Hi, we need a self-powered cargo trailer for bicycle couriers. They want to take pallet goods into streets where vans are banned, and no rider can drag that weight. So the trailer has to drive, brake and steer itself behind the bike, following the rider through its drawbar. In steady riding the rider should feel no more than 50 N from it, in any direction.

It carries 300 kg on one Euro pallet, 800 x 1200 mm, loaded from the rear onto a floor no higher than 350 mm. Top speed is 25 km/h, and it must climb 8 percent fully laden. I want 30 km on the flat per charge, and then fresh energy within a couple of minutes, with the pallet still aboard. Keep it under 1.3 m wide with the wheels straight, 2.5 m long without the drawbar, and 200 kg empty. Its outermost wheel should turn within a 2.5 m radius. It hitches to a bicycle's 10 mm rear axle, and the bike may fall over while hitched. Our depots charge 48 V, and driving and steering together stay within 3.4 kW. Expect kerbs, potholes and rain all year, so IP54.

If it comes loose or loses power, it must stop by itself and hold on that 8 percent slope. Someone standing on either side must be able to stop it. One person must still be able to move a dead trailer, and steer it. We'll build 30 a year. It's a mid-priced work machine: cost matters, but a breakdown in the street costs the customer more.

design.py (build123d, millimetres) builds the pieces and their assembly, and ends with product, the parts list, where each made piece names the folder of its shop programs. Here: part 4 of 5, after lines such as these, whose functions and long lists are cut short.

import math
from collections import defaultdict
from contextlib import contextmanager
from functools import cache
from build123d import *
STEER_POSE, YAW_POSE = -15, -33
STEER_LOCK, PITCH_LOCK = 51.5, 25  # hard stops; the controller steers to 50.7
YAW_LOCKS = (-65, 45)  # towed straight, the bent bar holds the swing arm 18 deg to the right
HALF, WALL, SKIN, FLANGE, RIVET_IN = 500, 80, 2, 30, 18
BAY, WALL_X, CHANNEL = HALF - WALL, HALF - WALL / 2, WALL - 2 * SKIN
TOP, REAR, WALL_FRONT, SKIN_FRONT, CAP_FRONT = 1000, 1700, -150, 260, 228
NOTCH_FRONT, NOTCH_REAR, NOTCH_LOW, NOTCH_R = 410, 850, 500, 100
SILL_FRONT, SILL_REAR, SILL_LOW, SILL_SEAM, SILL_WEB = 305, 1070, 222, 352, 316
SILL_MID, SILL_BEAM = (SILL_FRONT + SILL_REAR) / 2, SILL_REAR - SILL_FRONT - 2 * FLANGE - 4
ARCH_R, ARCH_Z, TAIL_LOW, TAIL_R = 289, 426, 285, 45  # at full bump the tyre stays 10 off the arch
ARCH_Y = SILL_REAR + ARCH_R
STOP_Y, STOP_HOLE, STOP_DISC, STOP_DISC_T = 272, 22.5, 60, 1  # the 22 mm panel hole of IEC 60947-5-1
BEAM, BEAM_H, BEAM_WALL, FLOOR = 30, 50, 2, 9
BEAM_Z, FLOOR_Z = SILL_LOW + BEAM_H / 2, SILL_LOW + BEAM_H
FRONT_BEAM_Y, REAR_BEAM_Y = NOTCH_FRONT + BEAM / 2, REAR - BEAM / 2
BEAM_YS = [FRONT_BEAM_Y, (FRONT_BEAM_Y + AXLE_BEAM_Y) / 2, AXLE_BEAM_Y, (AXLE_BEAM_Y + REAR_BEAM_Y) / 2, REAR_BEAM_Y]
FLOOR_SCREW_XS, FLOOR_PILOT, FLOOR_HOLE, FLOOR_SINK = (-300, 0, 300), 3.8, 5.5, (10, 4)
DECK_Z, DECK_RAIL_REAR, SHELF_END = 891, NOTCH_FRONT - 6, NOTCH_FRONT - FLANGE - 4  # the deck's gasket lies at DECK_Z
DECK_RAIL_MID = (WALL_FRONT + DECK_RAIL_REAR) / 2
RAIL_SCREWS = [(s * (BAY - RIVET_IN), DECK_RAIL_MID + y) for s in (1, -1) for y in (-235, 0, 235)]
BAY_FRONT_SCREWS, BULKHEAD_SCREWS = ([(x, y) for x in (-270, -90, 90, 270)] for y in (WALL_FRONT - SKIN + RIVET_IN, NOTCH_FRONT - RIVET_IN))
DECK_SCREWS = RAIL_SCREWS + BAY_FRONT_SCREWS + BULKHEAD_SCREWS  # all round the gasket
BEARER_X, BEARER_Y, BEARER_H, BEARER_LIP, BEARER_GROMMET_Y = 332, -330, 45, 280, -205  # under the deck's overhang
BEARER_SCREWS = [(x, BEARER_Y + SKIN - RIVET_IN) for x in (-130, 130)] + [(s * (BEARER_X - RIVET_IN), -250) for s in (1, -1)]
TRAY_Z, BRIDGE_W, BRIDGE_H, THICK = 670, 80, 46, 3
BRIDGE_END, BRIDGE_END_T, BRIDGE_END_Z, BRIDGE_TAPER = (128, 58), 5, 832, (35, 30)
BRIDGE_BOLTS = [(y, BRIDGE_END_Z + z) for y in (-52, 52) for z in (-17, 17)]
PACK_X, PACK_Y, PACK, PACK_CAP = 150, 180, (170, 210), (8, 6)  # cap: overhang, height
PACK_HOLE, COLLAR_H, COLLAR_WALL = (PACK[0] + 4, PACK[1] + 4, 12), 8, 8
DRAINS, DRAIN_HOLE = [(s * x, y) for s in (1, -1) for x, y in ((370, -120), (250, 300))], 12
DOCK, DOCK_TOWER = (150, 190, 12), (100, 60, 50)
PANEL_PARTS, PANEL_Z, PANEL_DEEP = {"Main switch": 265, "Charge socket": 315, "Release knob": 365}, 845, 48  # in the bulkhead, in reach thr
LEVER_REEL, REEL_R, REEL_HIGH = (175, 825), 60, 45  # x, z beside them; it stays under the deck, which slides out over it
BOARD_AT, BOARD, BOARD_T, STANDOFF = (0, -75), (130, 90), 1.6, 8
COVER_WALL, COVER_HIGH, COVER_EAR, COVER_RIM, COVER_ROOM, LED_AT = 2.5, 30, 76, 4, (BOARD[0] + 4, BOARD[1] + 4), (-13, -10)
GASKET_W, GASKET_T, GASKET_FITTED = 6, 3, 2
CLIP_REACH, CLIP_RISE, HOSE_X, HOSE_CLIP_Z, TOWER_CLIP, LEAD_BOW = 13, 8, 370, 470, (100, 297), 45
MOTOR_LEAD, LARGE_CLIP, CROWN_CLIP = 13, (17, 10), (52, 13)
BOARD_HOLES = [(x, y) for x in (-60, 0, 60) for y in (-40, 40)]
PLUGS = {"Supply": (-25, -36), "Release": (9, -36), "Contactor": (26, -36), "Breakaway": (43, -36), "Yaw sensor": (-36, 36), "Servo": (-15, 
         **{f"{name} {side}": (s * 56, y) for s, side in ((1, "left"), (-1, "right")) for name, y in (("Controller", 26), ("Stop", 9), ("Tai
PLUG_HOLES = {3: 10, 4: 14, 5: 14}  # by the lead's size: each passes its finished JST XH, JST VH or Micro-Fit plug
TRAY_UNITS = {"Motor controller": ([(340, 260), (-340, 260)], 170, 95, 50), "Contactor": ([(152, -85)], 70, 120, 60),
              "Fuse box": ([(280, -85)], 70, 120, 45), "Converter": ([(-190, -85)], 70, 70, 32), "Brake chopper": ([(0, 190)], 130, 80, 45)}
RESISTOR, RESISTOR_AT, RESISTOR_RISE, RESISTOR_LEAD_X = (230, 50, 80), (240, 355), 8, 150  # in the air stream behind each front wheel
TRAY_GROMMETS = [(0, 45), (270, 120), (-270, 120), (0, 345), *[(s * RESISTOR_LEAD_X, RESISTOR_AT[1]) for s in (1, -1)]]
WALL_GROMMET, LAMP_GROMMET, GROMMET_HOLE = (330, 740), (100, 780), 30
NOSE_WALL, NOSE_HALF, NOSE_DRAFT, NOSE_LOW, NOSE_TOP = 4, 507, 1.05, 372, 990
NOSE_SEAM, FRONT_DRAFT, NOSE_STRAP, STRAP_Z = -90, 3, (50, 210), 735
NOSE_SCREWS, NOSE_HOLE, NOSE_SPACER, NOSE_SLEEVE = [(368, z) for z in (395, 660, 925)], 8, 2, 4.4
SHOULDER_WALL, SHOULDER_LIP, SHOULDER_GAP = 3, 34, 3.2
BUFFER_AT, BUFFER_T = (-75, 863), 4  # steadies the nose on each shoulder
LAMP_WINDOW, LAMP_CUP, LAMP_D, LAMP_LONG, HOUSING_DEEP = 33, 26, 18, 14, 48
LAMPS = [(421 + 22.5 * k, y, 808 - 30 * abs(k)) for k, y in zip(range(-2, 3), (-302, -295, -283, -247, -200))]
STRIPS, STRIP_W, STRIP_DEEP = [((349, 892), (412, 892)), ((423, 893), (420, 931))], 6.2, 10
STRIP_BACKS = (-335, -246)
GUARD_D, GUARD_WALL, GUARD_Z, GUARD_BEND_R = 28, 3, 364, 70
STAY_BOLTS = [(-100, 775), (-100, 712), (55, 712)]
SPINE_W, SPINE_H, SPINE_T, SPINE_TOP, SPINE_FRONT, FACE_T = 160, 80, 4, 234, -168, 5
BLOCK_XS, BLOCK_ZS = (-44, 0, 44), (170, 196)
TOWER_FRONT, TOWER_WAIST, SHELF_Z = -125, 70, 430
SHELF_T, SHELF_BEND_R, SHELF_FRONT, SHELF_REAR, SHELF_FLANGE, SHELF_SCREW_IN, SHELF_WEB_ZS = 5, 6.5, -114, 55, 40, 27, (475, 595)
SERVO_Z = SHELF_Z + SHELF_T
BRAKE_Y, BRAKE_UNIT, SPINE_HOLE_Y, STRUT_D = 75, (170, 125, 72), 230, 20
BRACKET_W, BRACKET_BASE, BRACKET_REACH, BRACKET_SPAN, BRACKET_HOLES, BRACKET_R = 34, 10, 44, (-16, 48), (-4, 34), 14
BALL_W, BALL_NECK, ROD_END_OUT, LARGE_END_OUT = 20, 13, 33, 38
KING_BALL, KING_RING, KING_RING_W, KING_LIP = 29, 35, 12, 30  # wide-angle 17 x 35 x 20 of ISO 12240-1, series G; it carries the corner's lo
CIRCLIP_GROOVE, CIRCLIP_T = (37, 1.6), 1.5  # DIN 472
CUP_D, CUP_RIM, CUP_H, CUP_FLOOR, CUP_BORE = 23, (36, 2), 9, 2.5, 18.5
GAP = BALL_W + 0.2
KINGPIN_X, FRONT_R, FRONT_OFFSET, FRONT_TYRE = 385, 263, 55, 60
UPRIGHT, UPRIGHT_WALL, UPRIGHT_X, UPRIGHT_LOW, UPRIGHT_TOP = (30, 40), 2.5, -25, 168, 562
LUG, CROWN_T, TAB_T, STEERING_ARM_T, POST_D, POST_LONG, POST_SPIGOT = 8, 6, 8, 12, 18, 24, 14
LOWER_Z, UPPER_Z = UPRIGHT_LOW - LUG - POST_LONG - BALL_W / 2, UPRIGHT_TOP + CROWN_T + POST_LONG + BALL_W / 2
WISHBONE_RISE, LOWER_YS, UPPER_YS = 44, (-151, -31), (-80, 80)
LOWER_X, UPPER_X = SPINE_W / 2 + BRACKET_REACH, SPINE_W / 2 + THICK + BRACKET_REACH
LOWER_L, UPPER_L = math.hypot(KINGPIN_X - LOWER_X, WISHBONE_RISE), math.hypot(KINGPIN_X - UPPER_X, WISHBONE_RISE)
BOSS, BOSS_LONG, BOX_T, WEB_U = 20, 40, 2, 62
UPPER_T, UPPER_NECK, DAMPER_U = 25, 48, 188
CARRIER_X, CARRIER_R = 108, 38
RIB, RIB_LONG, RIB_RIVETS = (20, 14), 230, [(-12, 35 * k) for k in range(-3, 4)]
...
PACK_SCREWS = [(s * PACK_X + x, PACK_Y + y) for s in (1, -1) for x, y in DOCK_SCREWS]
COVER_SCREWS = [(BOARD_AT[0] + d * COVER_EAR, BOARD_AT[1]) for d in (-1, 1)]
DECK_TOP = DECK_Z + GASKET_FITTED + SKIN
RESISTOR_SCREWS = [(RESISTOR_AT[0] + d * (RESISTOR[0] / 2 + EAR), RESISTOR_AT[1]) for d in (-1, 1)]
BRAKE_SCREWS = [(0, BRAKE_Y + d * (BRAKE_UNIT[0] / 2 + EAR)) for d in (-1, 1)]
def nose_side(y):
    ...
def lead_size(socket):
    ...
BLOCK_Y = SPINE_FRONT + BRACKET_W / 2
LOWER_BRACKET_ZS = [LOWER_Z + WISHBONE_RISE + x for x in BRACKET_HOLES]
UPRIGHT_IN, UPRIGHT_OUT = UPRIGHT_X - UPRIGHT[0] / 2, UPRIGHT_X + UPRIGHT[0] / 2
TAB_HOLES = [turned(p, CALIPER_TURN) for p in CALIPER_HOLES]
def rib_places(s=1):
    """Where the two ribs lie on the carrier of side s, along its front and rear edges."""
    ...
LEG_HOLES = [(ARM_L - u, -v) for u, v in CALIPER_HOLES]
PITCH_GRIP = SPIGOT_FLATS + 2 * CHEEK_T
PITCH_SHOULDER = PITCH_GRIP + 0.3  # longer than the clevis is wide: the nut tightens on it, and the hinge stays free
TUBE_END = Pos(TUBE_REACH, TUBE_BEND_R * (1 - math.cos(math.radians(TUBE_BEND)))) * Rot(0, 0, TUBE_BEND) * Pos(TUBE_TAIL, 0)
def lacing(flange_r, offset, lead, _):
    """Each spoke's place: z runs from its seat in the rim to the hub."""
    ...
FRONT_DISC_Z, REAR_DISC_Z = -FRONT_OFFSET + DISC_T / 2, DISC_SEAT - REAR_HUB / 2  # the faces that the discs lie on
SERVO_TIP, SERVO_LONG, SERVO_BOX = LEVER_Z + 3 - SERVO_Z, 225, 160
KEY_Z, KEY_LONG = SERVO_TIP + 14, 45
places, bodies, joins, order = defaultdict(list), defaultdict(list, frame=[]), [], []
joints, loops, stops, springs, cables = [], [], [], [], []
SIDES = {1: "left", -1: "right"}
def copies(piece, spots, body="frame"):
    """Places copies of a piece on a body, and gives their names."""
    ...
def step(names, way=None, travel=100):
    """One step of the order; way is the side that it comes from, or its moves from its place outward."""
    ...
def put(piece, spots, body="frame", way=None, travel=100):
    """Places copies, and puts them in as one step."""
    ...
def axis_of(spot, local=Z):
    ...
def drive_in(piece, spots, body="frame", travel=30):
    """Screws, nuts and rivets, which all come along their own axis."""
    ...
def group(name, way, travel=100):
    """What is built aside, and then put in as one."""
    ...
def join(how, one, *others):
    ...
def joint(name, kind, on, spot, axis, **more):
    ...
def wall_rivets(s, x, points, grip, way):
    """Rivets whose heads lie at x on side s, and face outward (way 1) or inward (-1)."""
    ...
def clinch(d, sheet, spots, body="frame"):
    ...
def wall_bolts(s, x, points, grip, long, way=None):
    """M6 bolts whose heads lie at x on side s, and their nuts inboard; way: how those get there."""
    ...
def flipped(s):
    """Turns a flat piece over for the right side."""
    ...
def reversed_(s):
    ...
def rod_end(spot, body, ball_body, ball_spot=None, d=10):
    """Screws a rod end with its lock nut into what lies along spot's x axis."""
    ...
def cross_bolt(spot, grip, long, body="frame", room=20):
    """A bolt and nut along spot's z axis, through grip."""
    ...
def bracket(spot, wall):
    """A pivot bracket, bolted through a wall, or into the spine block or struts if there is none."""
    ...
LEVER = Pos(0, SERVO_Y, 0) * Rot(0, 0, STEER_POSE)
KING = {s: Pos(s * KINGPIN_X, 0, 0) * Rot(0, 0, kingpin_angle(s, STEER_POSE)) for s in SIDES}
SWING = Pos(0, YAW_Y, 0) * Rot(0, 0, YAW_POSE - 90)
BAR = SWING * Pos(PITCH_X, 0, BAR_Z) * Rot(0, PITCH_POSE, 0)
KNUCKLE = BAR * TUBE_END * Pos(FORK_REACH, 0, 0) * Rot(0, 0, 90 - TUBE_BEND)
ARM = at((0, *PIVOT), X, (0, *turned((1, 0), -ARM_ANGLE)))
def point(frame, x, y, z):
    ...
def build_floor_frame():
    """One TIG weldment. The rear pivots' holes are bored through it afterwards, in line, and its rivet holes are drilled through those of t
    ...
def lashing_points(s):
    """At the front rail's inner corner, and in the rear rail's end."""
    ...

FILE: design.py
def build_chassis():
    build_floor_frame()
    with group("bulkhead", -Y):
        clinch(5, put("Bulkhead", Pos()), [at((*p, DECK_Z - SKIN), -Z) for p in BULKHEAD_SCREWS])
    drive_in("Rivet grip 4", [at((x, NOTCH_FRONT - SKIN, BEAM_Z), -Y) for x in BULKHEAD_XS], travel=15)
    with group("spine", -Y, 300):
        spine = put("Spine", Pos())
        clinch(6, spine, [at((x, YAW_Y + y, SPINE_TOP - SPINE_T), -Z) for x, y in YAW_SCREWS])
        clinch(5, spine, [at((x, y, SPINE_TOP - SPINE_T), -Z) for x, y in BRAKE_SCREWS])
        put("Spine grommet", Pos(0, SPINE_HOLE_Y, SPINE_TOP - SPINE_T), way=Z, travel=10)
        for s in SIDES:
            put("Spine doubler", Pos(s * (SPINE_W / 2 - SPINE_T - THICK / 2), 0, 0), way=-Z)
            wall_rivets(s, SPINE_W / 2, DOUBLER_RIVETS, SPINE_T + THICK, 1)
        put("Spine block", Pos(0, BLOCK_Y, 0), way=-Y, travel=40)
        put("Yaw plate", Pos(0, YAW_Y, SPINE_TOP), way=Z)
        drive_in("Bolt M8x25", [Pos(x, BLOCK_Y, SPINE_TOP + YAW_PLATE_T) for x in BLOCK_XS])
        for z in LOWER_BRACKET_ZS[::-1]:
            put("Spine strut", at((SPINE_T + 0.05 - SPINE_W / 2, LOWER_YS[1], z), X), way=-Z)
        put("Face plate", Pos(0, SPINE_FRONT, 0), way=-Y)
        drive_in("Bolt M8x20", [at((x, SPINE_FRONT - FACE_T, z), -Y, X) for x in BLOCK_XS for z in BLOCK_ZS])
        for s, side in SIDES.items():
            for y in LOWER_YS:
                bracket(at((s * SPINE_W / 2, y, LOWER_Z + WISHBONE_RISE), X * s, Z), 0)
            put(f"Tower {side}", Pos(s * SPINE_W / 2, 0, 0), way=X * s)
            wall_rivets(s, SPINE_W / 2 + THICK, SPINE_RIVETS, SPINE_T + THICK, 1)
            drive_in("Lead clip", at((s * SPINE_W / 2, *TOWER_CLIP), -X * s, -Z))
            wall_rivets(s, SPINE_W / 2 + THICK, [TOWER_CLIP], THICK + SKIN, 1)
            for y in UPPER_YS:
                bracket(at((s * (SPINE_W / 2 + THICK), y, UPPER_Z + WISHBONE_RISE), X * s, -Z), THICK)
        put("Brake unit", Pos(0, BRAKE_Y, SPINE_TOP) * Rot(0, 0, 180), way=Z)
        drive_in("Screw M5x10", [Pos(x, y, SPINE_TOP + 3) for x, y in BRAKE_SCREWS])
        build_drawbar_head()
        build_servo()
    drive_in("Steel rivet", [at((s * TOWER_RIVET_X, NOTCH_FRONT, z), Y) for s in SIDES for z in TOWER_REAR_ZS], travel=15)
    for s, side in SIDES.items():
        with group(f"{side} gusset", -Z):
            clinch(5, put(f"Spine gusset {side}", Pos()), [at((s * x, y, SILL_LOW - THICK), -Z) for x, y in RESISTOR_SCREWS])
        wall_bolts(s, SPINE_W / 2 + 2 * THICK, GUSSET_BOLTS, SPINE_T + 2 * THICK, 20)
        drive_in("Steel rivet", [at((s * x, FRONT_BEAM_Y, SILL_LOW - THICK), -Z) for x in GUSSET_RIVET_XS], travel=15)
        put("Brake resistor", Pos(s * RESISTOR_AT[0], RESISTOR_AT[1], SILL_LOW), way=Z)
        put("Screw M5x10", [Pos(s * x, y, SILL_LOW + SKIN) for x, y in RESISTOR_SCREWS], way=[Z * 110, X * s * 450])
    with group("tray", [Z * 40, Y * -600]):
        tray = put("Tray", Pos())
        clinch(5, tray, [at((*p, TRAY_Z), -Z) for pairs in (*UNIT_SCREWS.values(), [COVER_SCREWS]) for pair in pairs for p in pair])
        join("press", tray, *put("Standoff", [Pos(BOARD_AT[0] + x, BOARD_AT[1] + y, TRAY_Z) for x, y in BOARD_HOLES], way=-Z, travel=12))
        put("Grommet", [Pos(*p, TRAY_Z) for p in TRAY_GROMMETS], way=Z, travel=10)  # all are potted with sealant round their leads
        put("Drain valve", [Pos(*p, TRAY_Z + SKIN) for p in DRAINS], way=Z, travel=25)
        join("glue", tray, *put("Gaiter", [Pos(s * FRONT_EYE[0], 0, TRAY_Z + SKIN) for s in SIDES], way=Z))
    drive_in("Steel rivet", [Pos(s * TOWER_RIVET_X, y, TRAY_Z + SKIN) for s in SIDES for y in TOWER_TOP_YS], travel=15)
    drive_in("Screw M6x16", [Pos(*p, TRAY_Z + SKIN) for p in SHELF_TOP_SCREWS])
    drive_in("Rivet grip 4", [at((x, NOTCH_FRONT, TRAY_Z + SKIN - RIVET_IN), Y) for x in BULKHEAD_XS], travel=15)
    build_electrics()
    with group("bay front", -Y):
        clinch(5, put("Bay front", Pos()), [at((*p, DECK_Z - SKIN), -Z) for p in BAY_FRONT_SCREWS])
        drive_in("Grommet", [at((s * LAMP_GROMMET[0], WALL_FRONT, LAMP_GROMMET[1]), -Y) for s in SIDES], travel=10)
    drive_in("Rivet grip 4", [at((x, WALL_FRONT - SKIN, TRAY_Z + RIVET_IN), -Y) for x in BULKHEAD_XS[1:-1]], travel=15)
    with group("deck bearer", -Y):
        clinch(5, put("Deck bearer", Pos()), [at((*p, DECK_Z + GASKET_FITTED - SKIN), -Z) for p in BEARER_SCREWS])
        for s in SIDES:
            drive_in("Grommet", at((s * (BEARER_X - SKIN), BEARER_GROMMET_Y, LAMP_GROMMET[1]), X * s), travel=10)
    drive_in("Rivet grip 6", [at((x, WALL_FRONT - 2 * SKIN, TRAY_Z + RIVET_IN), -Y) for x in (BULKHEAD_XS[0], BULKHEAD_XS[-1])], travel=15)
    drive_in("Rivet grip 4", [at((x, WALL_FRONT - 2 * SKIN, z), -Y) for x, z in BEARER_RIVETS], travel=15)
    for k, s in enumerate(SIDES, 1):
        skin = put("Inner skin", Pos(s * (BAY + SKIN / 2), 0, 0), way=[Z * (ARM_PLATE_TOP - SILL_LOW + 10), X * s * 150])
        shim = put("Arm shim", Pos(s * (BAY + SKIN + SHIM_T / 2), 0, 0), way=Z, travel=ARM_PLATE_TOP - FLOOR_Z)
        join("glue", shim, skin, f"Arm plate-{k}")  # structural adhesive, injected; the rivets hold it while it cures
        wall_rivets(s, BAY, ARM_PLATE_RIVETS, SKIN + SHIM_T + ARM_PLATE_T, -1)
        wall_rivets(s, BAY + SKIN, [p for p in RAIL_RIVETS + BULKHEAD_RIVETS + TRAY_RIVETS + BAY_FRONT_RIVETS if p not in STAY_RIVETS], 4, 1)
        put("Grommet", at((s * BAY, *WALL_GROMMET), X * s), way=X * s, travel=10)
        drive_in("Lead clip", [at((s * (BAY + SKIN), *p), X * s, -Z if p[0] > NOTCH_FRONT else -Y) for p in TAIL_CLIPS])
        wall_rivets(s, BAY, TAIL_CLIPS, 4, -1)
    with group("bridge", Z, 200):
        bridge = put("Damper bridge", Pos())
        join("weld", bridge, *[put("Bridge end", Pos(s * (BAY - BRIDGE_END_T / 2), 0, 0), way=X * s) for s in SIDES])  # TIG, all round
        for s in SIDES:
            bracket(at((s * FRONT_EYE[0], 0, BRIDGE_Z), -Z, -X * s), THICK)
    for s, side in SIDES.items():
        wall_bolts(s, BAY + SKIN, BRIDGE_BOLTS, SKIN + BRIDGE_END_T, 16)
        with group(f"{side} deck rail", Z, 120):
            rail = put("Deck rail", Pos(s * BAY, DECK_RAIL_MID, DECK_Z) * reversed_(s))
            clinch(5, rail, [at((x, y, DECK_Z - SKIN), -Z) for x, y in RAIL_SCREWS if s * x > 0])
        wall_rivets(s, BAY + SKIN, DECK_RAIL_RIVETS, 4, 1)


def build_electrics():
    for name, (spots, *_) in TRAY_UNITS.items():
        put(name, [Pos(*p, TRAY_Z + SKIN) for p in spots], way=Z)
        drive_in("Screw M5x10", [Pos(*p, TRAY_Z + SKIN + 3) for pair in UNIT_SCREWS[name] for p in pair])
    for name, x, z in [(name, x, PANEL_Z) for name, x in PANEL_PARTS.items()] + [("Hand lever", *LEVER_REEL)]:
        drive_in(name, at((x, NOTCH_FRONT, z), Y), travel=60)
        drive_in("Stop nut", at((x, NOTCH_FRONT - SKIN, z), -Y, X), travel=60)
    put("Board", Pos(*BOARD_AT, TRAY_Z + STANDOFF), way=Z)
    drive_in("Screw M3x8", [Pos(BOARD_AT[0] + x, BOARD_AT[1] + y, TRAY_Z + STANDOFF + BOARD_T) for x, y in BOARD_HOLES])
    join("glue", "Tray-1", put("Board gasket", Pos(*BOARD_AT, TRAY_Z + SKIN), way=Z))


def close_bay():
    """Every lead is passed through the cover and plugged in, with the cover held up; then come cover, seals, deck and packs."""
    seat = Pos(*BOARD_AT, TRAY_Z + SKIN)
    roof = seat * Pos(0, 0, COVER_HIGH + COVER_WALL)
    with group("board cover", [Z * 80, Y * 260, Z * 300]):
        join("glue", put("Board cover", seat), drive_in("Light pipe", roof * Pos(*LED_AT)))
    drive_in("Screw M5x10", [Pos(*p, TRAY_Z + SKIN + GASKET_FITTED + THICK) for p in COVER_SCREWS], travel=350)
    for d in PLUG_HOLES:
        drive_in(f"Lead seal {d}", [roof * Pos(*spot) for name, spot in PLUGS.items() if lead_size(name) == d], travel=10)
    gasket = put("Deck gasket", Pos(0, (WALL_FRONT + NOTCH_FRONT - SKIN) / 2, DECK_Z), way=Z, travel=130)
    join("glue", gasket, "Deck rail-1", "Deck rail-2", "Bulkhead-1", "Bay front-1")
    drive_in("Deck spacer", [Pos(*p, DECK_Z) for p in DECK_SCREWS])
    with group("deck", [Y * 850, Z * 150]):
        join("glue", put("Deck", Pos(0, 0, DECK_Z + GASKET_FITTED)), *put("Pack collar", [Pos(s * PACK_X, PACK_Y, DECK_TOP) for s in SIDES], way=Z))
    drive_in("Button screw M5x10", [Pos(*p, DECK_TOP) for p in DECK_SCREWS + BEARER_SCREWS])
    for s, side in SIDES.items():
        spot = Pos(s * PACK_X, PACK_Y, TRAY_Z + SKIN)
        pair = copies("Dock", spot) + copies("Pack", spot, f"{side} pack")
        step(pair, Z, 350)
        rows = sorted({y for _, y in PACK_SCREWS})
        for row, way in zip(rows, ([Z * -700], [Z * -200, Y * (rows[0] - rows[1]), Z * -500])):  # from below, ahead of the gusset
            put("Screw M5x10", [at((x, y, TRAY_Z), -Z) for x, y in PACK_SCREWS if s * x > 0 and y == row], way=way)
        joint(f"{side} pack", "slide", "frame", spot.position, Z, range=[0, DECK_TOP + COLLAR_H - TRAY_Z + 10], comes_out=True, holds_by=pair)


def build_drawbar_head():
    top = Pos(0, YAW_Y, YAW_TOP)
    yaw, slide, along, rollers = "drawbar yaw", "drawbar slide", axis_of(SWING, X), []
    housing = put("Yaw housing", top, way=Z)
    drive_in("Screw M6x25", [top * Pos(*p) for p in YAW_SCREWS])
    for z, way in ((0, Z), (-YAW_BEARINGS, -Z)):
        if way == -Z:
            put("Bearing spacer", top * Pos(0, 0, -YAW_BEARINGS / 2), yaw, way, 70)
        rings = copies("Bearing outer ring", top * at((0, 0, z), way)) + copies("Bearing inner ring", top * at((0, 0, z), way), yaw)
        step(rings, way, 70)
        join("press", housing, rings[0])
    on_rod = lambda x, way=1: SWING * at((x, 0, BAR_Z), X * way, Y * way)
    with group("swing arm", Z, 70):
        shaft = put("Yaw shaft", SWING * Pos(0, 0, YAW_TOP), yaw)
        join("glue", shaft, put("Angle magnet", SWING * Pos(0, 0, YAW_TOP + YAW_TIP + TIP_SEAT[1] - 3), yaw, -Z, 10))
        arm = put("Swing arm", SWING * Pos(0, 0, SWING_Z), yaw, Z)
        drive_in("Screw M6x25", [SWING * Pos(*p, SWING_Z + SWING_T) for p in SWING_SCREWS], yaw)
        pin = put("Stop pin", SWING * Pos(-STOP_R, 0, SPINE_TOP + 1), yaw, Z, 45)
        join("press", arm, pin)
        for s, piece in ((1, "Travel sensor"), (-1, "Breakaway switch")):
            spot = SWING * Pos(SLIDER_X, s * TRAVEL_SENSOR_Y, SWING_Z + SWING_T)
            put(piece, spot, yaw, Z)
            drive_in("Screw M4x25", [spot * Pos(d * TRAVEL_SENSOR_PITCH / 2, 0, TRAVEL_SENSOR[2]) for d in (-1, 1)], yaw)
        with group("sensing rod", Z, 60):
            rod = put("Sensing rod", SWING * Pos(0, 0, BAR_Z), slide)
            for x, way in zip(GUIDE_XS[::-1], (-1, 1)):
                seat = x + way * (GUIDE_T / 2 + BUSH_FLANGE)
                if way > 0:
                    slider = put("Slider", on_rod(SLIDER_X), slide, -along, 160)
                    join("press", put("Slider pin", SWING * Pos(SLIDER_X, 0, BAR_Z - 16), slide, Z, 40), rod, slider)
                    join("glue", slider, put("Magnet", SWING * Pos(SLIDER_X, TRAVEL_SENSOR_Y, ARCH_ROOF), slide, -Z, 25))
                    for s, side in SIDES.items():
                        spot, roller = SWING * at((SLIDER_X, s * ROLLER_Y, ROLLER_Z), Y * s), f"{side} roller"
                        step(copies("Roller stud", spot, slide) + copies("Roller", spot * Pos(0, 0, 0.6), roller), axis_of(spot), 25)
                        rollers.append((roller, "hinge", slide, spot.position, axis_of(spot)))
                    spring = put("Sensing spring", on_rod(seat), yaw, -along, 160)
                with group(f"guide at {x}", -along, 260):
                    block = put("Guide block", on_rod(x), yaw) if way > 0 else put("Tow guide", SWING * Pos(x, 0, BAR_Z), yaw)
                    join("press", block, drive_in("Bush", on_rod(x + way * GUIDE_T / 2, way), yaw))
                if way < 0:
                    spring = put("Sensing spring", on_rod(seat, way), yaw, -along, 240)
                springs.append({"copy": spring, "from": [yaw, tuple(point(SWING, seat, 0, BAR_Z))], "to": [slide, tuple(point(SWING, seat + way * SENSE_FITTED, 0, BAR_Z))]})
        drive_in("Screw M6x25", [SWING * at((x, d * GUIDE_SCREW, SWING_Z), -Z) for x in GUIDE_XS for d in (-1, 1)], yaw)  # tightened with the rod in, which lines the guides up
    drive_in("Washer M12", top * at((0, 0, -YAW_BEARINGS), -Z), yaw)
    drive_in("Nut M12", top * at((0, 0, -YAW_BEARINGS - 2.5), -Z), yaw)
    drive_in("Angle sensor", top * at((0, 0, -YAW_LONG), -Z, X))
    drive_in("Screw M3x8", [top * at((d * YAW_SENSOR_PITCH / 2, 0, -YAW_LONG - 3), -Z) for d in (-1, 1)])
    ends = [lock - YAW_POSE for lock in YAW_LOCKS]
    joint(yaw, "hinge", "frame", top.position, Z, range=ends, holds_by="hand")
    joint(slide, "slide", yaw, point(SWING, SLIDER_X, 0, BAR_Z), along, range=[-STROKE, STROKE])
    for roller in rollers:
        joint(*roller)
    stops.extend({"joint": yaw, "at": end, "between": [pin, "Yaw plate-1"]} for end in ends)
    stops.extend({"joint": slide, "at": end, "between": [slider, arm]} for end in (-STROKE, STROKE))


def build_servo():
    flange_at, body = Pos(0, 0, SERVO_Z), "steering"
    with group("servo", -Y, 300):
        shelf = put("Servo shelf", Pos(0, SERVO_Y, SHELF_Z))
        for s in SIDES:
            clinch(6, shelf, [at((s * (SPINE_W / 2 - SHELF_T), y, z), -X * s) for y, z in SHELF_SCREWS])
        clinch(6, shelf, [at((*p, TRAY_Z - SHELF_T), -Z) for p in SHELF_TOP_SCREWS])
        step(copies("Servo", Pos(0, SERVO_Y, 0) * flange_at) + copies("Servo output", LEVER * flange_at, body), Z)
        plate = put("Stop plate", Pos(0, SERVO_Y, SHELF_Z - STOP_PLATE_T), way=-Z)
        drive_in("Screw M6x20", [at((x, SERVO_Y + y, SHELF_Z - STOP_PLATE_T), -Z) for x, y in SERVO_SCREWS])
        put("Key", LEVER * flange_at * Pos(SERVO_SHAFT / 2 - 3.5, 0, KEY_Z), body, axis_of(LEVER, X), 15)
        with group("lever", -Z, 80):
            lever = put("Steering lever", LEVER * Pos(0, 0, LEVER_Z), body)
            hub = put("Lever hub", LEVER * Pos(0, 0, LEVER_Z), body, Z)
            arm = put("Stop arm", LEVER * Pos(0, 0, STOP_ARM_Z), body, Z)
            join("weld", lever, hub, drive_in("Ball post", LEVER * Pos(*LEVER_PIN, LEVER_Z + LEVER_T), body))
            join("weld", hub, arm)
            pin = put("Stop pin", LEVER * Pos(0, STEER_STOP_R, SHELF_Z - 1 - STOP_PIN_LONG), body, Z, 45)
            join("press", arm, pin)
        drive_in("Shaft washer", LEVER * at((0, 0, LEVER_Z), -Z), body)
        drive_in("Bolt M8x20", LEVER * at((0, 0, LEVER_Z - 4), -Z), body)
    for s in SIDES:
        drive_in("Screw M6x16", [at((s * (SPINE_W / 2 + THICK), y, z), X * s) for y, z in SHELF_SCREWS])
    ends = [-STEER_LOCK - STEER_POSE, STEER_LOCK - STEER_POSE]
    joint(body, "hinge", "frame", (0, SERVO_Y, LEVER_Z), Z, range=ends)
    stops.extend({"joint": body, "at": end, "between": [pin, plate]} for end in ends)


def build_tow_plunger():
    tip = LEVER * Pos(0, -TOW_R, LEVER_Z + LEVER_T)
    plunger = copies("Tow plunger", tip, "steering") + copies("Tow pin", tip, "tow pin")
    step(plunger, [Z * 40, Y * -200])
    joint("tow pin", "slide", "steering", tip.position, -Z, range=[0, TOW_STROKE], holds_by=plunger, after={"steering": -STEER_POSE, "drawbar yaw": -YAW_POSE})
    stops.extend({"joint": "tow pin", "at": end, "between": plunger} for end in (0, TOW_STROKE))


def damper(name, spot, spring, moved):
    """A coil-over unit, hinged to the frame at spot; its rod's eye rides on the moved body."""
    rod, way = name + " rod", axis_of(spot)
    pair = copies("Damper body", spot, name) + copies("Damper rod", spot, rod)
    coil = copies(spring, spot * Pos(0, 0, SPRING_SEAT), name)
    joint(name, "hinge", "frame", spot.position, axis_of(spot, Y))
    joint(rod, "slide", name, spot.position, way, range=[-DAMPER_BUMP, 0])
    loops.append({"between": [rod, moved], "at": tuple(point(spot, 0, 0, DAMPER_EYES)), "axis": tuple(axis_of(spot, Y))})
    stops.extend({"joint": rod, "at": end, "between": pair} for end in (-DAMPER_BUMP, 0))
    springs.append({"copy": coil[0], "from": [name, tuple(point(spot, 0, 0, SPRING_SEAT))], "to": [rod, tuple(point(spot, 0, 0, DAMPER_EYES - SPRING_SEAT))]})
    return pair + coil


def wheel(end, spot, body, on):
    """A laced wheel with its tyre and brake disc; spot's z axis points outboard."""
    fixed, turning, laced, disc = {"Front": ("Motor stator", "Motor rotor", FRONT_LACING, FRONT_DISC_Z), "Rear": ("Hub axle", "Hub shell", REAR_LACING, REAR_DISC_Z)}[end]
    step(copies(fixed, spot, on) + copies(turning, spot, body) + copies(f"{end} rim", spot, body) + copies(f"{end} spoke", [spot * p for p in lacing(*laced)], body))
    # The tyre's wire beads are held on the rim by its air
    join("press", f"{end} rim-{len(places[end + ' rim'])}", put(f"{end} tyre", spot, body, axis_of(spot), 60))
    put("Brake disc", spot * Pos(0, 0, disc), body, -axis_of(spot), 40)
    drive_in("Button screw M5x10", [spot * at((*p, disc - DISC_T), -Z) for p in HUB_BOLTS], body)
    joint(body, "hinge", on, spot.position, axis_of(spot) * (1 if axis_of(spot).X > 0 else -1))

def build_upright(s, body, on):
    """The weldment. Its steering arm lies so high that the tie rod falls by TIE_DROP."""
    post_z = TIE_INNER_Z[s] - TIE_DROP + s * (BALL_W / 2 + POST_LONG)
    tube = put("Upright", on(UPRIGHT_X, 0, 0, Z, X), body)
    foot = put("Upright foot", on(0, 0, UPRIGHT_LOW - LUG / 2, Z, X) * flipped(s), body, -Z)
    crown = put("Upright crown", on(0, 0, UPRIGHT_TOP + CROWN_T / 2, Z, X) * flipped(s), body, Z)
    arm = put("Steering arm", on(0, 0, post_z + s * STEERING_ARM_T / 2, Z, X) * flipped(s), body, axis_of(KING[s], -Y))
    tab = put("Caliper tab", on(-DISC_OUT - TAB_T / 2, 0, FRONT_R, Z, X), body, axis_of(KING[s], Y))
    join("weld", tube, foot, crown, arm, tab, drive_in("Axle sleeve", on(UPRIGHT_OUT, 0, FRONT_R, X * s), body, 50))  # TIG
    for plate, spot in ((foot, on(0, 0, UPRIGHT_LOW - LUG, -Z)), (crown, on(0, 0, UPRIGHT_TOP + CROWN_T)), (arm, on(*ARM_PIN, post_z, -Z * s))):
        join("weld", plate, drive_in("Ball post", spot, body))
    hose, lead = on(UPRIGHT_X, UPRIGHT[1] / 2, HOSE_CLIP_Z, Y, X * s), on(*CROWN_CLIP, UPRIGHT_TOP, -Z, Y)
    for spot, clip, fastener in ((hose, "Hose clip", "Rivet grip 4.5"), (lead, "Cable clip", "Button screw M6x10")):
        drive_in(clip, spot, body)
        drive_in(fastener, spot * Pos(0, 0, SKIN), body, 15)


def build_front_corner(s, side):
    lower, upper, upright, tie, king = f"{side} lower wishbone", f"{side} upper wishbone", f"{side} upright", f"{side} tie rod", KING[s]
    on = lambda x, y, z, way=Z, across=None: king * at((s * x, y, z), way, across)
    out = axis_of(king, X * s)
    low, high = [Pos(s * x, 0, z + WISHBONE_RISE) * Rot(0, s * math.degrees(math.atan2(WISHBONE_RISE, KINGPIN_X - x)), 0) * turn(s)
                 for x, z, turn in ((LOWER_X, LOWER_Z, flipped), (UPPER_X, UPPER_Z, reversed_))]
    joint(lower, "hinge", "frame", point(low, 0, LOWER_YS[1], 0), -Y * s)
    joint(upper, "hinge", "frame", point(high, 0, s * UPPER_YS[1], 0), -Y * s)
    joint(upright, "ball", lower, point(king, 0, 0, LOWER_Z), Z)
    loops.append({"between": [upright, upper], "type": "ball", "at": tuple(point(king, 0, 0, UPPER_Z))})

    top_eye = at((s * FRONT_EYE[0], 0, FRONT_EYE[1] + DAMPER_EYES), -Z, X)
    step(damper(f"{side} front damper", top_eye, "Front spring", upper), -Z, 200)
    put("Screw M10x50", at(top_eye.position - Y * BRACKET_W / 2, -Y, X), way=[Y * -80, Z * 250])
    put("Nut M10", at(top_eye.position + Y * BRACKET_W / 2, Y, X), way=[Y * 60, Z * 250])
    with group(upper, -Z, 60):
        wishbone = put("Upper wishbone", high, upper)
        pair = copies("King ring", high * Pos(UPPER_L, 0, 0), upper) + copies("King ball", on(0, 0, UPPER_Z), upright)
        step(pair, -axis_of(high), 30)
        join("press", wishbone, pair[0])
        put("Circlip", high * Pos(UPPER_L, 0, -KING_RING_W / 2 - CIRCLIP_GROOVE[1]), upper, -axis_of(high), 20)
        for y in UPPER_YS:
            rod_end(high * at((0, y, 0), Y, X), upper, "frame", d=14)
    cross_bolt(high * at((DAMPER_U, 0, 0), -Y * s, X), UPPER_NECK, 65, upper)
    for y in UPPER_YS:
        cross_bolt(high * at((0, s * y, 0), Y * s * y, X), BRACKET_W, 50, room=62 if y < 0 else 20)
    with group(upright, [Z * -40, out * 200]):
        build_upright(s, upright, on)
    put("Safety washer", on(0, 0, UPPER_Z + BALL_W / 2), upright, [Z * 15, out * 200])
    put("Button screw M10x40", on(0, 0, UPPER_Z + BALL_W / 2 + CUP_FLOOR), upright, [Z * 48, out * 200])
    with group(lower, -Z, 60):
        up = axis_of(low)
        skins = [put("Wishbone skin", low * Pos(0, 0, -(BOSS + BOX_T) / 2), lower)]
        parts = put("Wishbone boss", [low * at((LARGE_END_OUT, y, 0), -X, Y) for y in LOWER_YS] + [low * at((LOWER_L - LARGE_END_OUT, 0, 0), X, Y)], lower, up)
        parts += [put("Wishbone web", low * Pos(WEB_U, sum(LOWER_YS) / 2, 0), lower, up), put("Wishbone front", low, lower, up), put("Wishbone rear", low, lower, up)]
        skins.append(put("Wishbone skin", low * Pos(0, 0, (BOSS + BOX_T) / 2), lower, up))
        for skin in skins:
            join("weld", skin, *parts)  # TIG, stitched
        for y in LOWER_YS:
            rod_end(low * at((0, y, 0), Y, X), lower, "frame", d=14)
        rod_end(low * at((LOWER_L, 0, 0), Z, -X), lower, upright, on(0, 0, LOWER_Z), 14)
    for y in LOWER_YS[::-1]:
        cross_bolt(low * at((0, y, 0), -Y, X), BRACKET_W, 50)
    drive_in("Bolt M10x40", on(0, 0, LOWER_Z - BALL_W / 2, -Z), upright, 42)

    inner, outer = point(LEVER, -s * LEVER_PIN[0], LEVER_PIN[1], TIE_INNER_Z[s]), on(*ARM_PIN, TIE_INNER_Z[s] - TIE_DROP).position
    way = (outer - inner).normalized()
    level = way.cross(Z).cross(way)
    with group(tie, -Y, 150):  # toe is set by half turns of a rod end, 0.35 deg each
        put("Tie rod", at(inner + way * ROD_END_OUT, way), tie)
        rod_end(at(inner, level, way), tie, "steering", Pos(inner))
        rod_end(at(outer, level, -way), tie, upright, Pos(outer))
    drive_in("Bolt M10x30" if s > 0 else "Bolt M10x40", at(inner - Z * s * BALL_W / 2, -Z * s), "steering", 52)
    drive_in("Bolt M10x40" if s > 0 else "Bolt M10x80", at(outer - Z * s * BALL_W / 2, -Z * s), upright, 42 if s > 0 else 82)
    if s < 0:
        under = at(outer - Z * (BALL_W / 2 + POST_LONG + STEERING_ARM_T), -Z)
        drive_in("Washer M10", under, upright)
        drive_in("Nut M10", under * Pos(0, 0, 2), upright)
    joint(tie, "ball", "steering", inner, way)
    loops.append({"between": [tie, upright], "type": "ball", "at": tuple(outer)})

    with group(f"{side} front wheel", out, 150):
        wheel("Front", on(FRONT_OFFSET, 0, FRONT_R, X * s, Y), f"{side} front wheel", upright)
    put("Screw M12x50", on(UPRIGHT_IN - 4, 0, FRONT_R, -X * s), upright, [out * -60, axis_of(king, Y) * 170])
    caliper = on(-DISC_OUT, 0, FRONT_R, X * s, (0, *turned((1, 0), CALIPER_TURN)))
    put(f"Caliper {side}", caliper, upright, axis_of(caliper, X), 60)
    drive_in("Screw M6x16", [on(-DISC_OUT - TAB_T, y, FRONT_R + z, -X * s) for y, z in TAB_HOLES], upright)
    carrier = on(CARRIER_X, 0, FRONT_R, Z, X)
    with group(f"{side} carrier", out):
        put(f"Carrier {side}", carrier, upright)
        put("Carrier rib", [carrier * place for place in rib_places(s)], upright, -out)
        drive_in("Black rivet", [carrier * place * at((*p, -SKIN), -Z) for place in rib_places(s) for p in RIB_RIVETS], upright, 15)
    drive_in("Screw M6x12", [on(CARRIER_X + SKIN, y, FRONT_R + z, X * s) for y, z in HUB_BOLTS], upright)
    drive_in("Button screw M10x16", on(CARRIER_X + SKIN, 0, FRONT_R, X * s), upright)
    drive_in("Button screw M6x10", [on(*p, UPRIGHT_TOP + CROWN_T + SKIN) for p in CROWN_SCREWS], upright)


def build_guard():
    with group("guard", -Y, 250):
        guard = put("Guard", Pos(0, 0, GUARD_Z))
        join("weld", guard, *[put(f"Guard stay {side}", Pos(s * (BAY + SKIN), 0, 0), way=Z) for s, side in SIDES.items()])  # TIG
    for s in SIDES:
        wall_bolts(s, BAY + SKIN + THICK, STAY_BOLTS, SKIN + THICK, 16, [X * s * -45, Z * 300])
        wall_rivets(s, BAY + SKIN + THICK, STAY_RIVETS, 2 * SKIN + THICK, 1)


def build_wheel_house(s, side):
    with group(f"{side} wheel house", X * s, 100):
        plate = put("House plate", Pos(s * (BAY + 1.5 * SKIN), 0, 0))
        join("weld", plate, put("House arch", Pos(s * (WALL_X + SKIN / 2 - 0.25), ARCH_Y, ARCH_Z), way=X * s))
    wall_rivets(s, BAY + 2 * SKIN, HOUSE_RIVETS, 4, 1)


def build_rear_corner(s, side):
    """Arm and damper go in through the wheel arch of the closed wall, and their bolts from the load bay."""
    arm, out, mount = f"{side} rear arm", X * s, INNER_LEG_X + ARM_T / 2
    on = lambda x, u=0, v=0, way=1: ARM * at((u, v, s * x), Z * s * way, -X)
    flat = lambda x: ARM * Pos(0, 0, s * x)
    joint(arm, "hinge", "frame", (s * ARM_MID, *PIVOT), X)
    with group(arm, [Y * 230, out * 150]):
        leg = put(f"Arm inner leg {side}", flat(INNER_LEG_X), arm)
        join("weld", leg, drive_in("Dropout boss", on(mount + DROPOUT / 2, ARM_L), arm))
        yoke = put("Arm yoke", ARM * at((YOKE_U + ARM_T / 2, 0, 0), -X * s, Z * s), arm, out)
        cheek = put("Arm cheek", flat(CHEEK_X), arm, out)
        tube = put("Pivot tube", flat(ARM_MID), arm, out)
        join("weld", yoke, leg, cheek, put("Arm outer leg", flat(OUTER_LEG_X), arm, out))  # TIG
        join("weld", tube, leg, cheek)  # on the inner sides, which leaves the outer ones free for the bushes
        for way in (1, -1):
            join("press", tube, drive_in("Pivot bush", on(ARM_MID + way * PIVOT_LONG / 2, way=way), arm))
        put("Pivot shaft", flat(ARM_MID), way=out)
        step(damper(f"{side} rear damper", at((s * ARM_MID, *REAR_FOOT), Z, Y), "Rear spring", arm), -Y, 100)
        put("Eye spacer", [on(ARM_MID + d * (GAP + EYE_SPACER) / 2, *ARM_EYE) for d in (-1, 1)], arm, Z, 40)
        join("press", put("Eye pin", on(ARM_MID - EYE_PIN / 2, *ARM_EYE), arm, out, 70), leg, cheek)
        put(f"Caliper {side}", on(mount, ARM_L), arm, axis_of(ARM, Y), 120)
        drive_in("Sunk screw M6x20", [on(mount - ARM_T, *p, way=-1) for p in LEG_HOLES], arm)
    for bolt, spot in (("Button screw M12x75", PIVOT), ("Button screw M10x60", REAR_FOOT)):
        drive_in(bolt, at((s * (BAY + SKIN), *spot), -out), travel=80)
    with group(f"{side} rear wheel", [Z * -300, out * 150]):
        wheel("Rear", on(REAR_X, ARM_L), f"{side} rear wheel", arm)
    drive_in("Washer M12", on(OUTER_LEG_X + ARM_T / 2, ARM_L), arm)
    drive_in("Screw M12x130", on(OUTER_LEG_X + ARM_T / 2 + 2.5, ARM_L), arm, 132)


def build_wall_frame(s, side):
    mid, out = Pos(s * WALL_X, 0, 0), X * s
    with group(f"{side} sill post", out, 100):
        put("Sill post", mid)
        put("Splash plate", mid * Pos(0, SILL_FRONT, 0), way=-Y)
        drive_in("Rivet grip 4", [mid * at((0, SILL_FRONT - SKIN, z), -Y) for z in SPLASH_ZS], travel=15)
    with group(f"{side} tail post", out, 100):
        levels = [TAIL_LAMP_Z + d * TAIL_LAMP_PITCH / 2 for d in (-1, 1)]
        clinch(5, put("Tail post", mid), [mid * at((0, REAR - SKIN, z), -Y) for z in levels])
        drive_in("Tail lamp", mid * at((0, REAR, TAIL_LAMP_Z), Y, X))
        drive_in("Button screw M5x10", [mid * at((0, REAR + SKIN, z), Y) for z in levels])
    for piece in ("Sill end", "Sill channel", "Wall stiffener", "Notch liner"):
        put(piece, mid, way=out)
    put("Wall cap", mid, way=Z)
    with group(f"{side} front cap", Z):
        put("Front cap", mid)
        put("Stop disc", mid * Pos(0, STOP_Y, TOP), way=Z)
        spot = mid * Pos(0, STOP_Y, TOP + STOP_DISC_T)
        step(copies("Stop switch", spot) + copies("Stop button", spot), Z, 60)
        drive_in("Stop nut", mid * at((0, STOP_Y, TOP - SKIN), -Z, X), travel=60)
    put("Shoulder panel", Pos(s * (BAY - SKIN / 2), 0, 0), way=-out)
    wall_rivets(s, BAY - SKIN, SHARED_RIVETS + PANEL_RIVETS, 6, -1)
    wall_rivets(s, BAY, [p for p in CHANNEL_RIVETS if p not in SHARED_RIVETS + PANEL_RIVETS] + SILL_INNER_RIVETS, 4, -1)
    put("Sill angle", mid * Pos(0, SILL_MID, 0) * reversed_(s), way=-Z)
    drive_in("Rivet grip 4", [at((s * (BAY - BEAM / 2), y, SILL_LOW - SKIN), -Z) for y in RAIL_RIVET_YS["Front rail"]], travel=15)


def close_wall(s, side):
    with group(f"{side} outer skin", X * s, 120):
        skin = put("Outer skin", Pos(s * (HALF - SKIN / 2), 0, 0))
        clinch(6, skin, [at((s * (HALF - SKIN), y, z), -X * s) for y, z in NOSE_SCREWS])
    join("glue", skin, f"Outer arm plate-{1 + (s < 0)}")  # structural adhesive
    wall_rivets(s, HALF, CHANNEL_RIVETS + POST_RIVETS[-1:], 4, 1)
    wall_rivets(s, HALF, ARM_TOP_RIVETS, SKIN + OUTER_PLATE_T, 1)
    put("Sill plate", Pos(s * (HALF + SKIN / 2), 0, 0), way=X * s)
    for rivets, behind in ((LAP_RIVETS, 0), (SILL_RIVETS, SKIN), (SILL_PLATE_RIVETS, OUTER_PLATE_T)):
        wall_rivets(s, HALF + SKIN, rivets, 2 * SKIN + behind, 1)
    shoulder = put(f"Shoulder {side}", Pos(), way=X * s)
    wall_rivets(s, BAY - SKIN, SHOULDER_RIVETS, 2 * SKIN + SHOULDER_WALL, -1)
    (y, z), (across, along) = BUFFER_AT, turned((1, 0), -NOSE_DRAFT)
    join("glue", shoulder, drive_in("Buffer", at((s * (nose_side(y) - NOSE_WALL - SHOULDER_GAP), y, z), (s * across, along, 0))))


def build_covers():
    put("Floor", Pos(0, 0, FLOOR_Z), way=Y, travel=1400)
    drive_in("Floor screw", [Pos(x, y, FLOOR_Z + FLOOR - FLOOR_SINK[1]) for x in FLOOR_SCREW_XS for y in BEAM_YS])
    for s in SIDES:
        for spot in lashing_points(s):
            drive_in("Eye bolt", spot)
        drive_in("Nose spacer", [at((s * HALF, y, z), X * s) for y, z in NOSE_SCREWS])
    with group("nose", [Y * -100, Z * 750]):
        nose = put("Nose", Pos())
        for s, side in SIDES.items():
            sheet = Pos(s * NOSE_HALF, NOTCH_FRONT, 0) * Rot(0, 0, -s * NOSE_DRAFT) * Pos(0, -NOTCH_FRONT, 0) * Location(Plane.YZ)
            kink = (FRONT_DRAFT - NOSE_DRAFT) / 2
            inset = NOSE_WALL + NOSE_STRAP[0] / 2 * math.tan(math.radians(kink))
            strap = put("Nose strap", sheet * Pos(NOSE_SEAM, STRAP_Z, -s * inset) * Rot(0, -s * kink, 0) * Pos(0, 0, -s * NOSE_WALL / 2), way=-X * s)
            join("glue", strap, nose, put("Nose side", sheet * Pos(0, 0, -s * NOSE_WALL / 2), way=X * s))
            housing = put(f"Lamp housing {side}", Pos(), way=-Y)
            join("glue", nose, housing, *[put(f"{size} light strip {side}", Pos(), way=-Y) for size in ("Long", "Short")])
            join("glue", housing, *drive_in("Lamp", [at((s * x, y, z), -Y) for x, y, z in LAMPS], travel=60))
    for s in SIDES:
        seats = [at((s * (HALF + NOSE_SPACER + NOSE_SLEEVE), y, z), X * s) for y, z in NOSE_SCREWS]
        drive_in("Nose sleeve", seats)
        drive_in("Screw M6x16", [seat * Pos(0, 0, 1) for seat in seats])


def build_drawbar():
    body, along, left = "drawbar pitch", axis_of(BAR, X), axis_of(BAR, Y)
    with group("clevis", axis_of(SWING, X), 60):
        spigot = put("Spigot", BAR, body)
        for d in (1, -1):
            put("Clevis cheek", BAR * at((0, d * (SPIGOT_FLATS + CHEEK_T) / 2, 0), Y, X), body, left * d)
            drive_in("Bolt M6x16", [BAR * at((x, d * PITCH_GRIP / 2, 0), Y * d, X) for x in CHEEK_SCREWS], body)
    drive_in("Pitch pin", BAR * at((0, PITCH_GRIP / 2, 0), Y), body, 60)
    drive_in("Washer M8", BAR * at((0, PITCH_GRIP / 2 - PITCH_SHOULDER, 0), -Y), body)
    drive_in("Nut M8", BAR * at((0, PITCH_GRIP / 2 - PITCH_SHOULDER - 2, 0), -Y), body)
    end, eye = BAR * TUBE_END, KNUCKLE * Pos(SWIVEL_REACH, 0, 0)
    with group("drawbar", along, 70):
        tube = put("Drawbar", BAR, body)
        coupling = copies("Coupling fork", end, body) + copies("Coupling knuckle", KNUCKLE, "hitch yaw") + copies("Coupling swivel", KNUCKLE, "hitch roll")
        step(coupling + copies("Axle bracket", eye, "hitch pitch") + copies("Hitch pin", eye * at((0, TONGUE / 2 + 4.1, 0), Y), "hitch pitch"), axis_of(end, X), 50)
        join("press", put("Plug pin", end * Pos(-PLUG_PIN, 0, -TUBE_D / 2), body, axis_of(end), 40), tube, coupling[0])
    pin = drive_in("Lock pin", BAR * Pos(LOCK_PIN_X, 0, TUBE_D / 2), body, 45)
    join("clamp", pin, put("Bail", BAR * Pos(LOCK_PIN_X, 0, TUBE_D / 2), body, left, 40))
    # Beyond 30 deg of yaw the guard is met before the upper stop.
    joint(body, "hinge", "drawbar slide", BAR.position, -left, range=[0, PITCH_LOCK + PITCH_POSE], holds_by="hand", after={"drawbar yaw": -YAW_POSE})
    stops.append({"joint": body, "at": PITCH_LOCK + PITCH_POSE, "between": [spigot, "Sensing rod-1"]})
    joint("hitch yaw", "hinge", body, KNUCKLE.position, axis_of(KNUCKLE), slack=True)
    joint("hitch roll", "hinge", "hitch yaw", point(KNUCKLE, 30, 0, 0), axis_of(KNUCKLE, X), slack=True)
    joint("hitch pitch", "hinge", "hitch roll", eye.position, axis_of(KNUCKLE, Y), slack=True)


def sprung(front=0, rear=0):
    return {f"{side} {end} damper rod": by for side in SIDES.values() for end, by in (("front", front), ("rear", rear))}


def build():
    build_chassis()
    for s, side in SIDES.items():
        build_front_corner(s, side)
    build_tow_plunger()
    build_guard()
    for work in (build_wall_frame, build_wheel_house, close_wall, build_rear_corner):
        for s, side in SIDES.items():
            work(s, side)
    build_covers()
    close_bay()
    build_drawbar()
    lay_cables()


# ================================================================ Cables and hoses
def cable(d, *runs, finish="black rubber"):
    """A cable along corner points, each run on its body; the corners are rounded to a little over three diameters."""
    way = [(body, Vector(p)) for body, *points in runs for p in points]
    legs = [b - a for (_, a), (_, b) in zip(way, way[1:])]
    cuts = [0, *[3.2 * d * math.tan(math.radians(a.get_angle(b)) / 2) for a, b in zip(legs, legs[1:])], 0]
    through = []
    for (first, start), (second, end), leg, after, before in zip(way, way[1:], legs, cuts, cuts[1:]):
        along, share = leg.normalized(), min(1, 0.95 * leg.length / max(after + before, 1))
        through += [[first, tuple(start + along * after * share), tuple(along)], [second, tuple(end - along * before * share), tuple(along)]]
    cables.append({"d": d, "finish": finish, "through": through})


def socket(name, across, high, k=0):
    """Two points: on a tray unit's socket, and above it at a height."""
    spots, long, _, top = TRAY_UNITS[name]
    x, y = spots[k][0] + across, spots[k][1] + 12 - long / 2
    return [(x, y, TRAY_Z + SKIN + top), (x, y, high)]


def plug(name, high):
    x, y = BOARD_AT[0] + PLUGS[name][0], BOARD_AT[1] + PLUGS[name][1]
    return [(x, y, TRAY_Z + STANDOFF + BOARD_T), (x, y, high)]


def through_tray(k, angle, high, low):
    """Two points above and below a grommet: in its middle, or on one of the six ways round it."""
    x, y = TRAY_GROMMETS[k]
    dx, dy = (0, 0) if angle is None else turned((7.5, 0), angle)
    return [(x + dx, y + dy, high), (x + dx, y + dy, low)]


def lay_power():
    power = lambda d, *points: cable(d, ["frame", *points], finish="orange rubber")
    dock_y, dock_z, panel_y = PACK_Y - DOCK[1] / 2, TRAY_Z + SKIN + DOCK[2] / 2, NOTCH_FRONT - PANEL_DEEP
    for pole in (0, 1):
        x = -PACK_X + 40 - 9 * pole
        power(7, (x, dock_y, dock_z), (x, 14 - 9 * pole, dock_z), (222 - 9 * pole, 14 - 9 * pole, dock_z), (228 - 9 * pole, -28, 750), *socket("Fuse box", -8 * pole, 762)[::-1])
        x = PACK_X + 68 - 9 * pole
        power(7, (x, dock_y, dock_z), (x, 52, dock_z), (x + 30, -8, 745), *socket("Fuse box", 16 - 8 * pole, 785)[::-1])
        power(10, *socket("Fuse box", -30 + 12 * pole, 772 + 13 * pole), *socket("Contactor", 30 - 12 * pole, 772 + 13 * pole)[::-1])
        power(6, *socket("Contactor", 8 - 7 * pole, 815), (240 - 8 * pole, 35, 815), *socket("Motor controller", 13 - 8 * pole, 815)[::-1])
        power(6, *socket("Contactor", -7 - 7 * pole, 812), (125 - 7 * pole, 10 - 8 * pole, 812), (-235 - 5 * pole, 42 - 8 * pole, 812), *socket("Motor controller", -5 - 8 * pole, 812, 1)[::-1])
    power(9, *socket("Contactor", -22, 790), *socket("Brake chopper", 20, 790)[::-1])
    for k, s in enumerate(SIDES):
        power(7, *socket("Brake chopper", 10 * s - 10, 765), (25 * s, 315, 765), *through_tray(4 + k, None, 765, SILL_LOW + RESISTOR_RISE + RESISTOR[2]))
    power(7, *socket("Contactor", -31, 775), *through_tray(0, 300, 775, SERVO_Z + SERVO_BOX))
    power(5, *socket("Fuse box", -39, 748), (215, -138, 748), (-145, -138, 748), *socket("Converter", 20, 748)[::-1])
    for name, d, x, across in (("Main switch", 5, 244, 26), ("Charge socket", 7, 254, 35)):
        start = PANEL_PARTS[name]
        power(d, (start, panel_y, PANEL_Z), (start, panel_y - 45, PANEL_Z), (x, 220, 832), (x, -20, 832), *socket("Fuse box", across, 805)[::-1])

def lay_cables():
    lay_power()
    brake_top, brake_y, servo_top = SPINE_TOP + BRAKE_UNIT[2], BRAKE_Y + BRAKE_UNIT[0] / 2, SERVO_Z + SERVO_LONG
    cable(5, ["frame", *socket("Converter", 0, 730), (-150, -125, 730), *plug("Supply", 730)[::-1]])
    cable(4, ["frame", *plug("Contactor", 760), (45, -126, 760), (90, -126, 760), *socket("Contactor", -39, 760)[::-1]])
    cable(4, ["frame", *plug("Servo", 735), *through_tray(0, 240, 735, SERVO_Z + SERVO_BOX)])
    cable(5, ["frame", *socket("Converter", -20, 770), *through_tray(0, 120, 770, 655), (-8, brake_y - 12, 610), (-20, brake_y - 12, 400), (-20, brake_y - 12, brake_top)])
    cable(4, ["frame", *plug("Brake unit", 801), *through_tray(0, 60, 801, 655), (8, brake_y - 12, 610), (20, brake_y - 12, 400), (20, brake_y - 12, brake_top)])
    under, sensor_z = sum(LOWER_BRACKET_ZS) / 2, YAW_TOP - YAW_LONG - 9
    cable(4, ["frame", *plug("Yaw sensor", 723), *through_tray(0, 180, 723, 640), (-8, 85, 590), (0, SPINE_HOLE_Y - 8, 400),
              (0, SPINE_HOLE_Y - 8, under), (0, YAW_Y + 55, under), (0, YAW_Y + 34, sensor_z), (0, YAW_Y + 17, sensor_z)])
    # The swing arm's two leads stay under the tie rods, and flex beside the yaw axis; the right one bows out, to reach at the left lock
    low, rise = TOWER_CLIP[1] - CLIP_REACH, SWING_Z + SWING_T + TRAVEL_SENSOR[2] / 2
    for s, name, angle, high, loop in ((1, "Travel sensor", 0, 723, [(0, -45)]), (-1, "Breakaway", None, 790, [(0, 40), (LEAD_BOW, -45)])):
        x = s * (SPINE_W / 2 - CLIP_RISE)
        cable(4, ["frame", *plug(name, high), *through_tray(0, angle, high, 635), (s * 8, 72, 585), (x, brake_y, 400), (x, brake_y, low), *[(x + s * out, y, low) for out, y in loop]],
              ["drawbar yaw", *[point(SWING, u, s * TRAVEL_SENSOR_Y, z) for u, z in ((0, low), (SLIDER_X - TRAVEL_SENSOR[0] / 2, rise))]])
    pin = SLIDER_X + TRAVEL_SENSOR[0] / 2 + PULL_PIN
    bend = [(TUBE_START + TUBE_STRAIGHT + TUBE_BEND_R * math.sin(a), TUBE_BEND_R * (1 - math.cos(a)), 0) for a in map(math.radians, range(0, TUBE_BEND + 1, 14))]
    inside = [(60, -10, -34), (CORD_IN, 0, -26), (CORD_IN, 0, 0), *bend]
    outside = [(-CORD_OUT, 0, 0), (-CORD_OUT, 0, 26), (FORK_REACH, 0, 45)]
    cable(2, ["drawbar yaw", *[point(SWING, u, -TRAVEL_SENSOR_Y, rise) for u in (pin, ROD_HEAD_X)]],
          ["drawbar pitch", *[point(BAR, *p) for p in inside], *[point(BAR * TUBE_END, *p) for p in outside]],
          ["hitch pitch", *[point(KNUCKLE, SWIVEL_REACH + 21, 0, z) for z in (35, 11)]], finish="red plastic")
    knob, (x, _, high) = PANEL_PARTS["Release knob"], plug("Release", 826)[1]
    cable(4, ["frame", *plug("Release", high), (x, 305, high), (knob - 30, 305, high), (knob, 315, PANEL_Z + 7), (knob, NOTCH_FRONT - PANEL_DEEP, PANEL_Z + 7)])
    # Bowden cables: the hand lever's to the brake unit, and the knob's to the servo's brake
    for (x, z), angle, d, ends in ((LEVER_REEL, 0, 3, [(28, 260, 300), (28, brake_y + 20, 290), (28, brake_y, 290)]),
                                   ((knob, PANEL_Z), 180, -3, [(-24, 250, servo_top - 18), (-24, SERVO_Y + 24, servo_top - 18)])):
        cable(4, ["frame", (x + d, NOTCH_FRONT - PANEL_DEEP, z), (x + d, 335 - d, z), (x - 20 + d, 335 - d, 790 - d), *through_tray(3, angle, 790 - d, servo_top - 18), *ends])
    for k, (s, side) in enumerate(SIDES.items()):
        on_side = lambda *points: [(s * x, y, z) for x, y, z in points]
        on_king = lambda *points: [point(KING[s], *p) for p in on_side(*points)]
        clipped, beside = (CROWN_CLIP[1] + LARGE_CLIP[0], UPRIGHT_TOP - LARGE_CLIP[1]), (UPRIGHT_X + CLIP_REACH, UPRIGHT[1] / 2 + CLIP_RISE)
        cable(4, ["frame", *plug(f"Controller {side}", 850), *on_side((355, -49, 850), (375, -49, 790)), *socket("Motor controller", 26 * s, 790, k)[::-1]])
        cable(MOTOR_LEAD, ["frame", *socket("Motor controller", -10 * s, 780, k), *through_tray(k + 1, None, 780, clipped[1])],
              [f"{side} upright", *on_king((0, *clipped), (CARRIER_X - 8, *clipped), (CARRIER_X - 8, 0, FRONT_R + 31))], finish="orange rubber")
        y, z = WALL_GROMMET
        cable(4, ["frame", *plug(f"Stop {side}", 850), *on_side((385, -66, 850), (402, -66, 800), (402, y - 5, z + 5), (WALL_X, y - 5, z + 5), (WALL_X, STOP_Y, 860), (WALL_X, STOP_Y, TOP + STOP_DISC_T - PANEL_DEEP))])
        x = BAY + SKIN + CLIP_RISE
        in_wall = [(WALL_X, y + 5, z - 5), (x, TAIL_LEAD_Y, 640), (x, TAIL_LEAD_Y, TAIL_LEAD_LOW), (x, 820, TAIL_LEAD_LOW), (445, 866, 540), (445, 915, TAIL_LAMP_Z), (x, 960, TAIL_LAMP_Z),
                   (x, 1610, TAIL_LAMP_Z), (WALL_X, 1650, TAIL_LAMP_Z), (WALL_X, REAR, TAIL_LAMP_Z)]
        cable(4, ["frame", *plug(f"Tail lamp {side}", 850), *on_side((375, -83, 850), (394, -83, 785), (394, y + 5, z - 5), *in_wall)])
        backs = [[(x + d, y + LAMP_LONG, z), (x + d, max(y + LAMP_LONG, behind), z)] for (x, y, z), behind in zip(LAMPS, (-235, -230, -205, -175, -160)) for d in (-3, 3)]
        x, z = LAMP_GROMMET
        cable(3, ["frame", *plug(f"Head lamps {side}", z), *on_side((x, WALL_FRONT + 20, z), (x, BEARER_GROMMET_Y, z), (BEARER_X + 24, BEARER_GROMMET_Y, z), *backs[0][::-1])])
        for out, back in zip(backs[1::2], backs[2::2]):
            cable(3, ["frame", *on_side(*out, *back[::-1])])
        for (x, z), y, out in zip((STRIPS[0][0], STRIPS[1][1]), STRIP_BACKS, (0, 4)):
            for core, terminal in zip((-1.2, 1.2), backs[-2:]):
                cable(2, ["frame", *on_side(*terminal, (450, -190, 850 + core), (x + out + core, y + 14, 850 + core), (x + out + core, y + 14, z - 1), (x + core, y, z - 1))])
        hose = [(s * 40, brake_y, SPINE_TOP + 40), (s * 40, 235, SPINE_TOP + 40), (s * 40, 235, 560), (s * 200, 235, 560), (s * 310, 165, 530)]
        banjo = [(-7, y, FRONT_R + z) for y, z in (turned((CALIPER_R, v), CALIPER_TURN) for v in (55, 26))]
        cable(5, ["frame", *hose], [f"{side} upright", *on_king((-14, 66, 525), (*beside, 505), (*beside, 400), *banjo)])
        low = SILL_LOW - CLIP_RISE
        hose = on_side((15, brake_y, SPINE_TOP + 40), (7, SPINE_HOLE_Y + 3, SPINE_TOP + 40), (7, SPINE_HOLE_Y + 3, 205), (7, NOTCH_FRONT + 40, low),
                       (HOSE_X, NOTCH_FRONT + 140, low), (HOSE_X, SILL_REAR + 16, low), (452, SILL_REAR + 16, low), (452, SILL_REAR + 16, 320))
        x, v = YOKE_HOSE
        cable(5, ["frame", *hose], [f"{side} rear arm", *[(s * x, *on_arm(u, v)) for u, v in ((60, -30), (60, v), (150, v), (220, 10), (ARM_L - CALIPER_OUT, 10))]])


# ================================================================ Materials and bought units
SHEET_ALU, BAR_ALU, STEEL, STAINLESS = "aluminium 5052-H32", "aluminium 6061-T6", "mild steel S235", "stainless steel 303"
STRONG_ALU, STRONG_STEEL, ALLOY_STEEL = "aluminium 7075-T6", "structural steel S355", "alloy steel 42CrMo4"  # the last is bought quenched and tempered
WHITE, BLACK, GREY, BRIGHT, ZINC = "#ecebe6 paint", "#1d1f23 paint", "#7b7d80 paint", "aluminium", "zinc steel"
MOTOR = "laced 16 inch wheel with brushless hub motor 48 V, geared 5:1 without freewheel, 60 N m rated, 140 N m peak, Hall sensors and thermistor"
IDLER = "laced 20 inch cargo wheel with disc hub 12 x 100"
SERVO = "sealed servo motor 48 V 200 W with planetary gearbox 100:1, spring-applied brake with hand release, absolute encoder and CAN driver"
DAMPER = "coil-over shock absorber 183 x 31 with bump stop; spring 50 N/mm, free length 123 (front) or 225 N/mm, 114 (rear)"
BATTERY = "swappable LiFePO4 battery 48 V 20 Ah 50 A with protection, thermistor, sealing cap, key lock and dock with shuttered contacts"
ROD_END, LARGE_ROD_END = "heat-treated rod end M10 with misalignment ball", "heat-treated rod end M14 with reducing bushes for M10"
STOP = "emergency stop switch 22 mm, two break contacts 24 V 3 A"
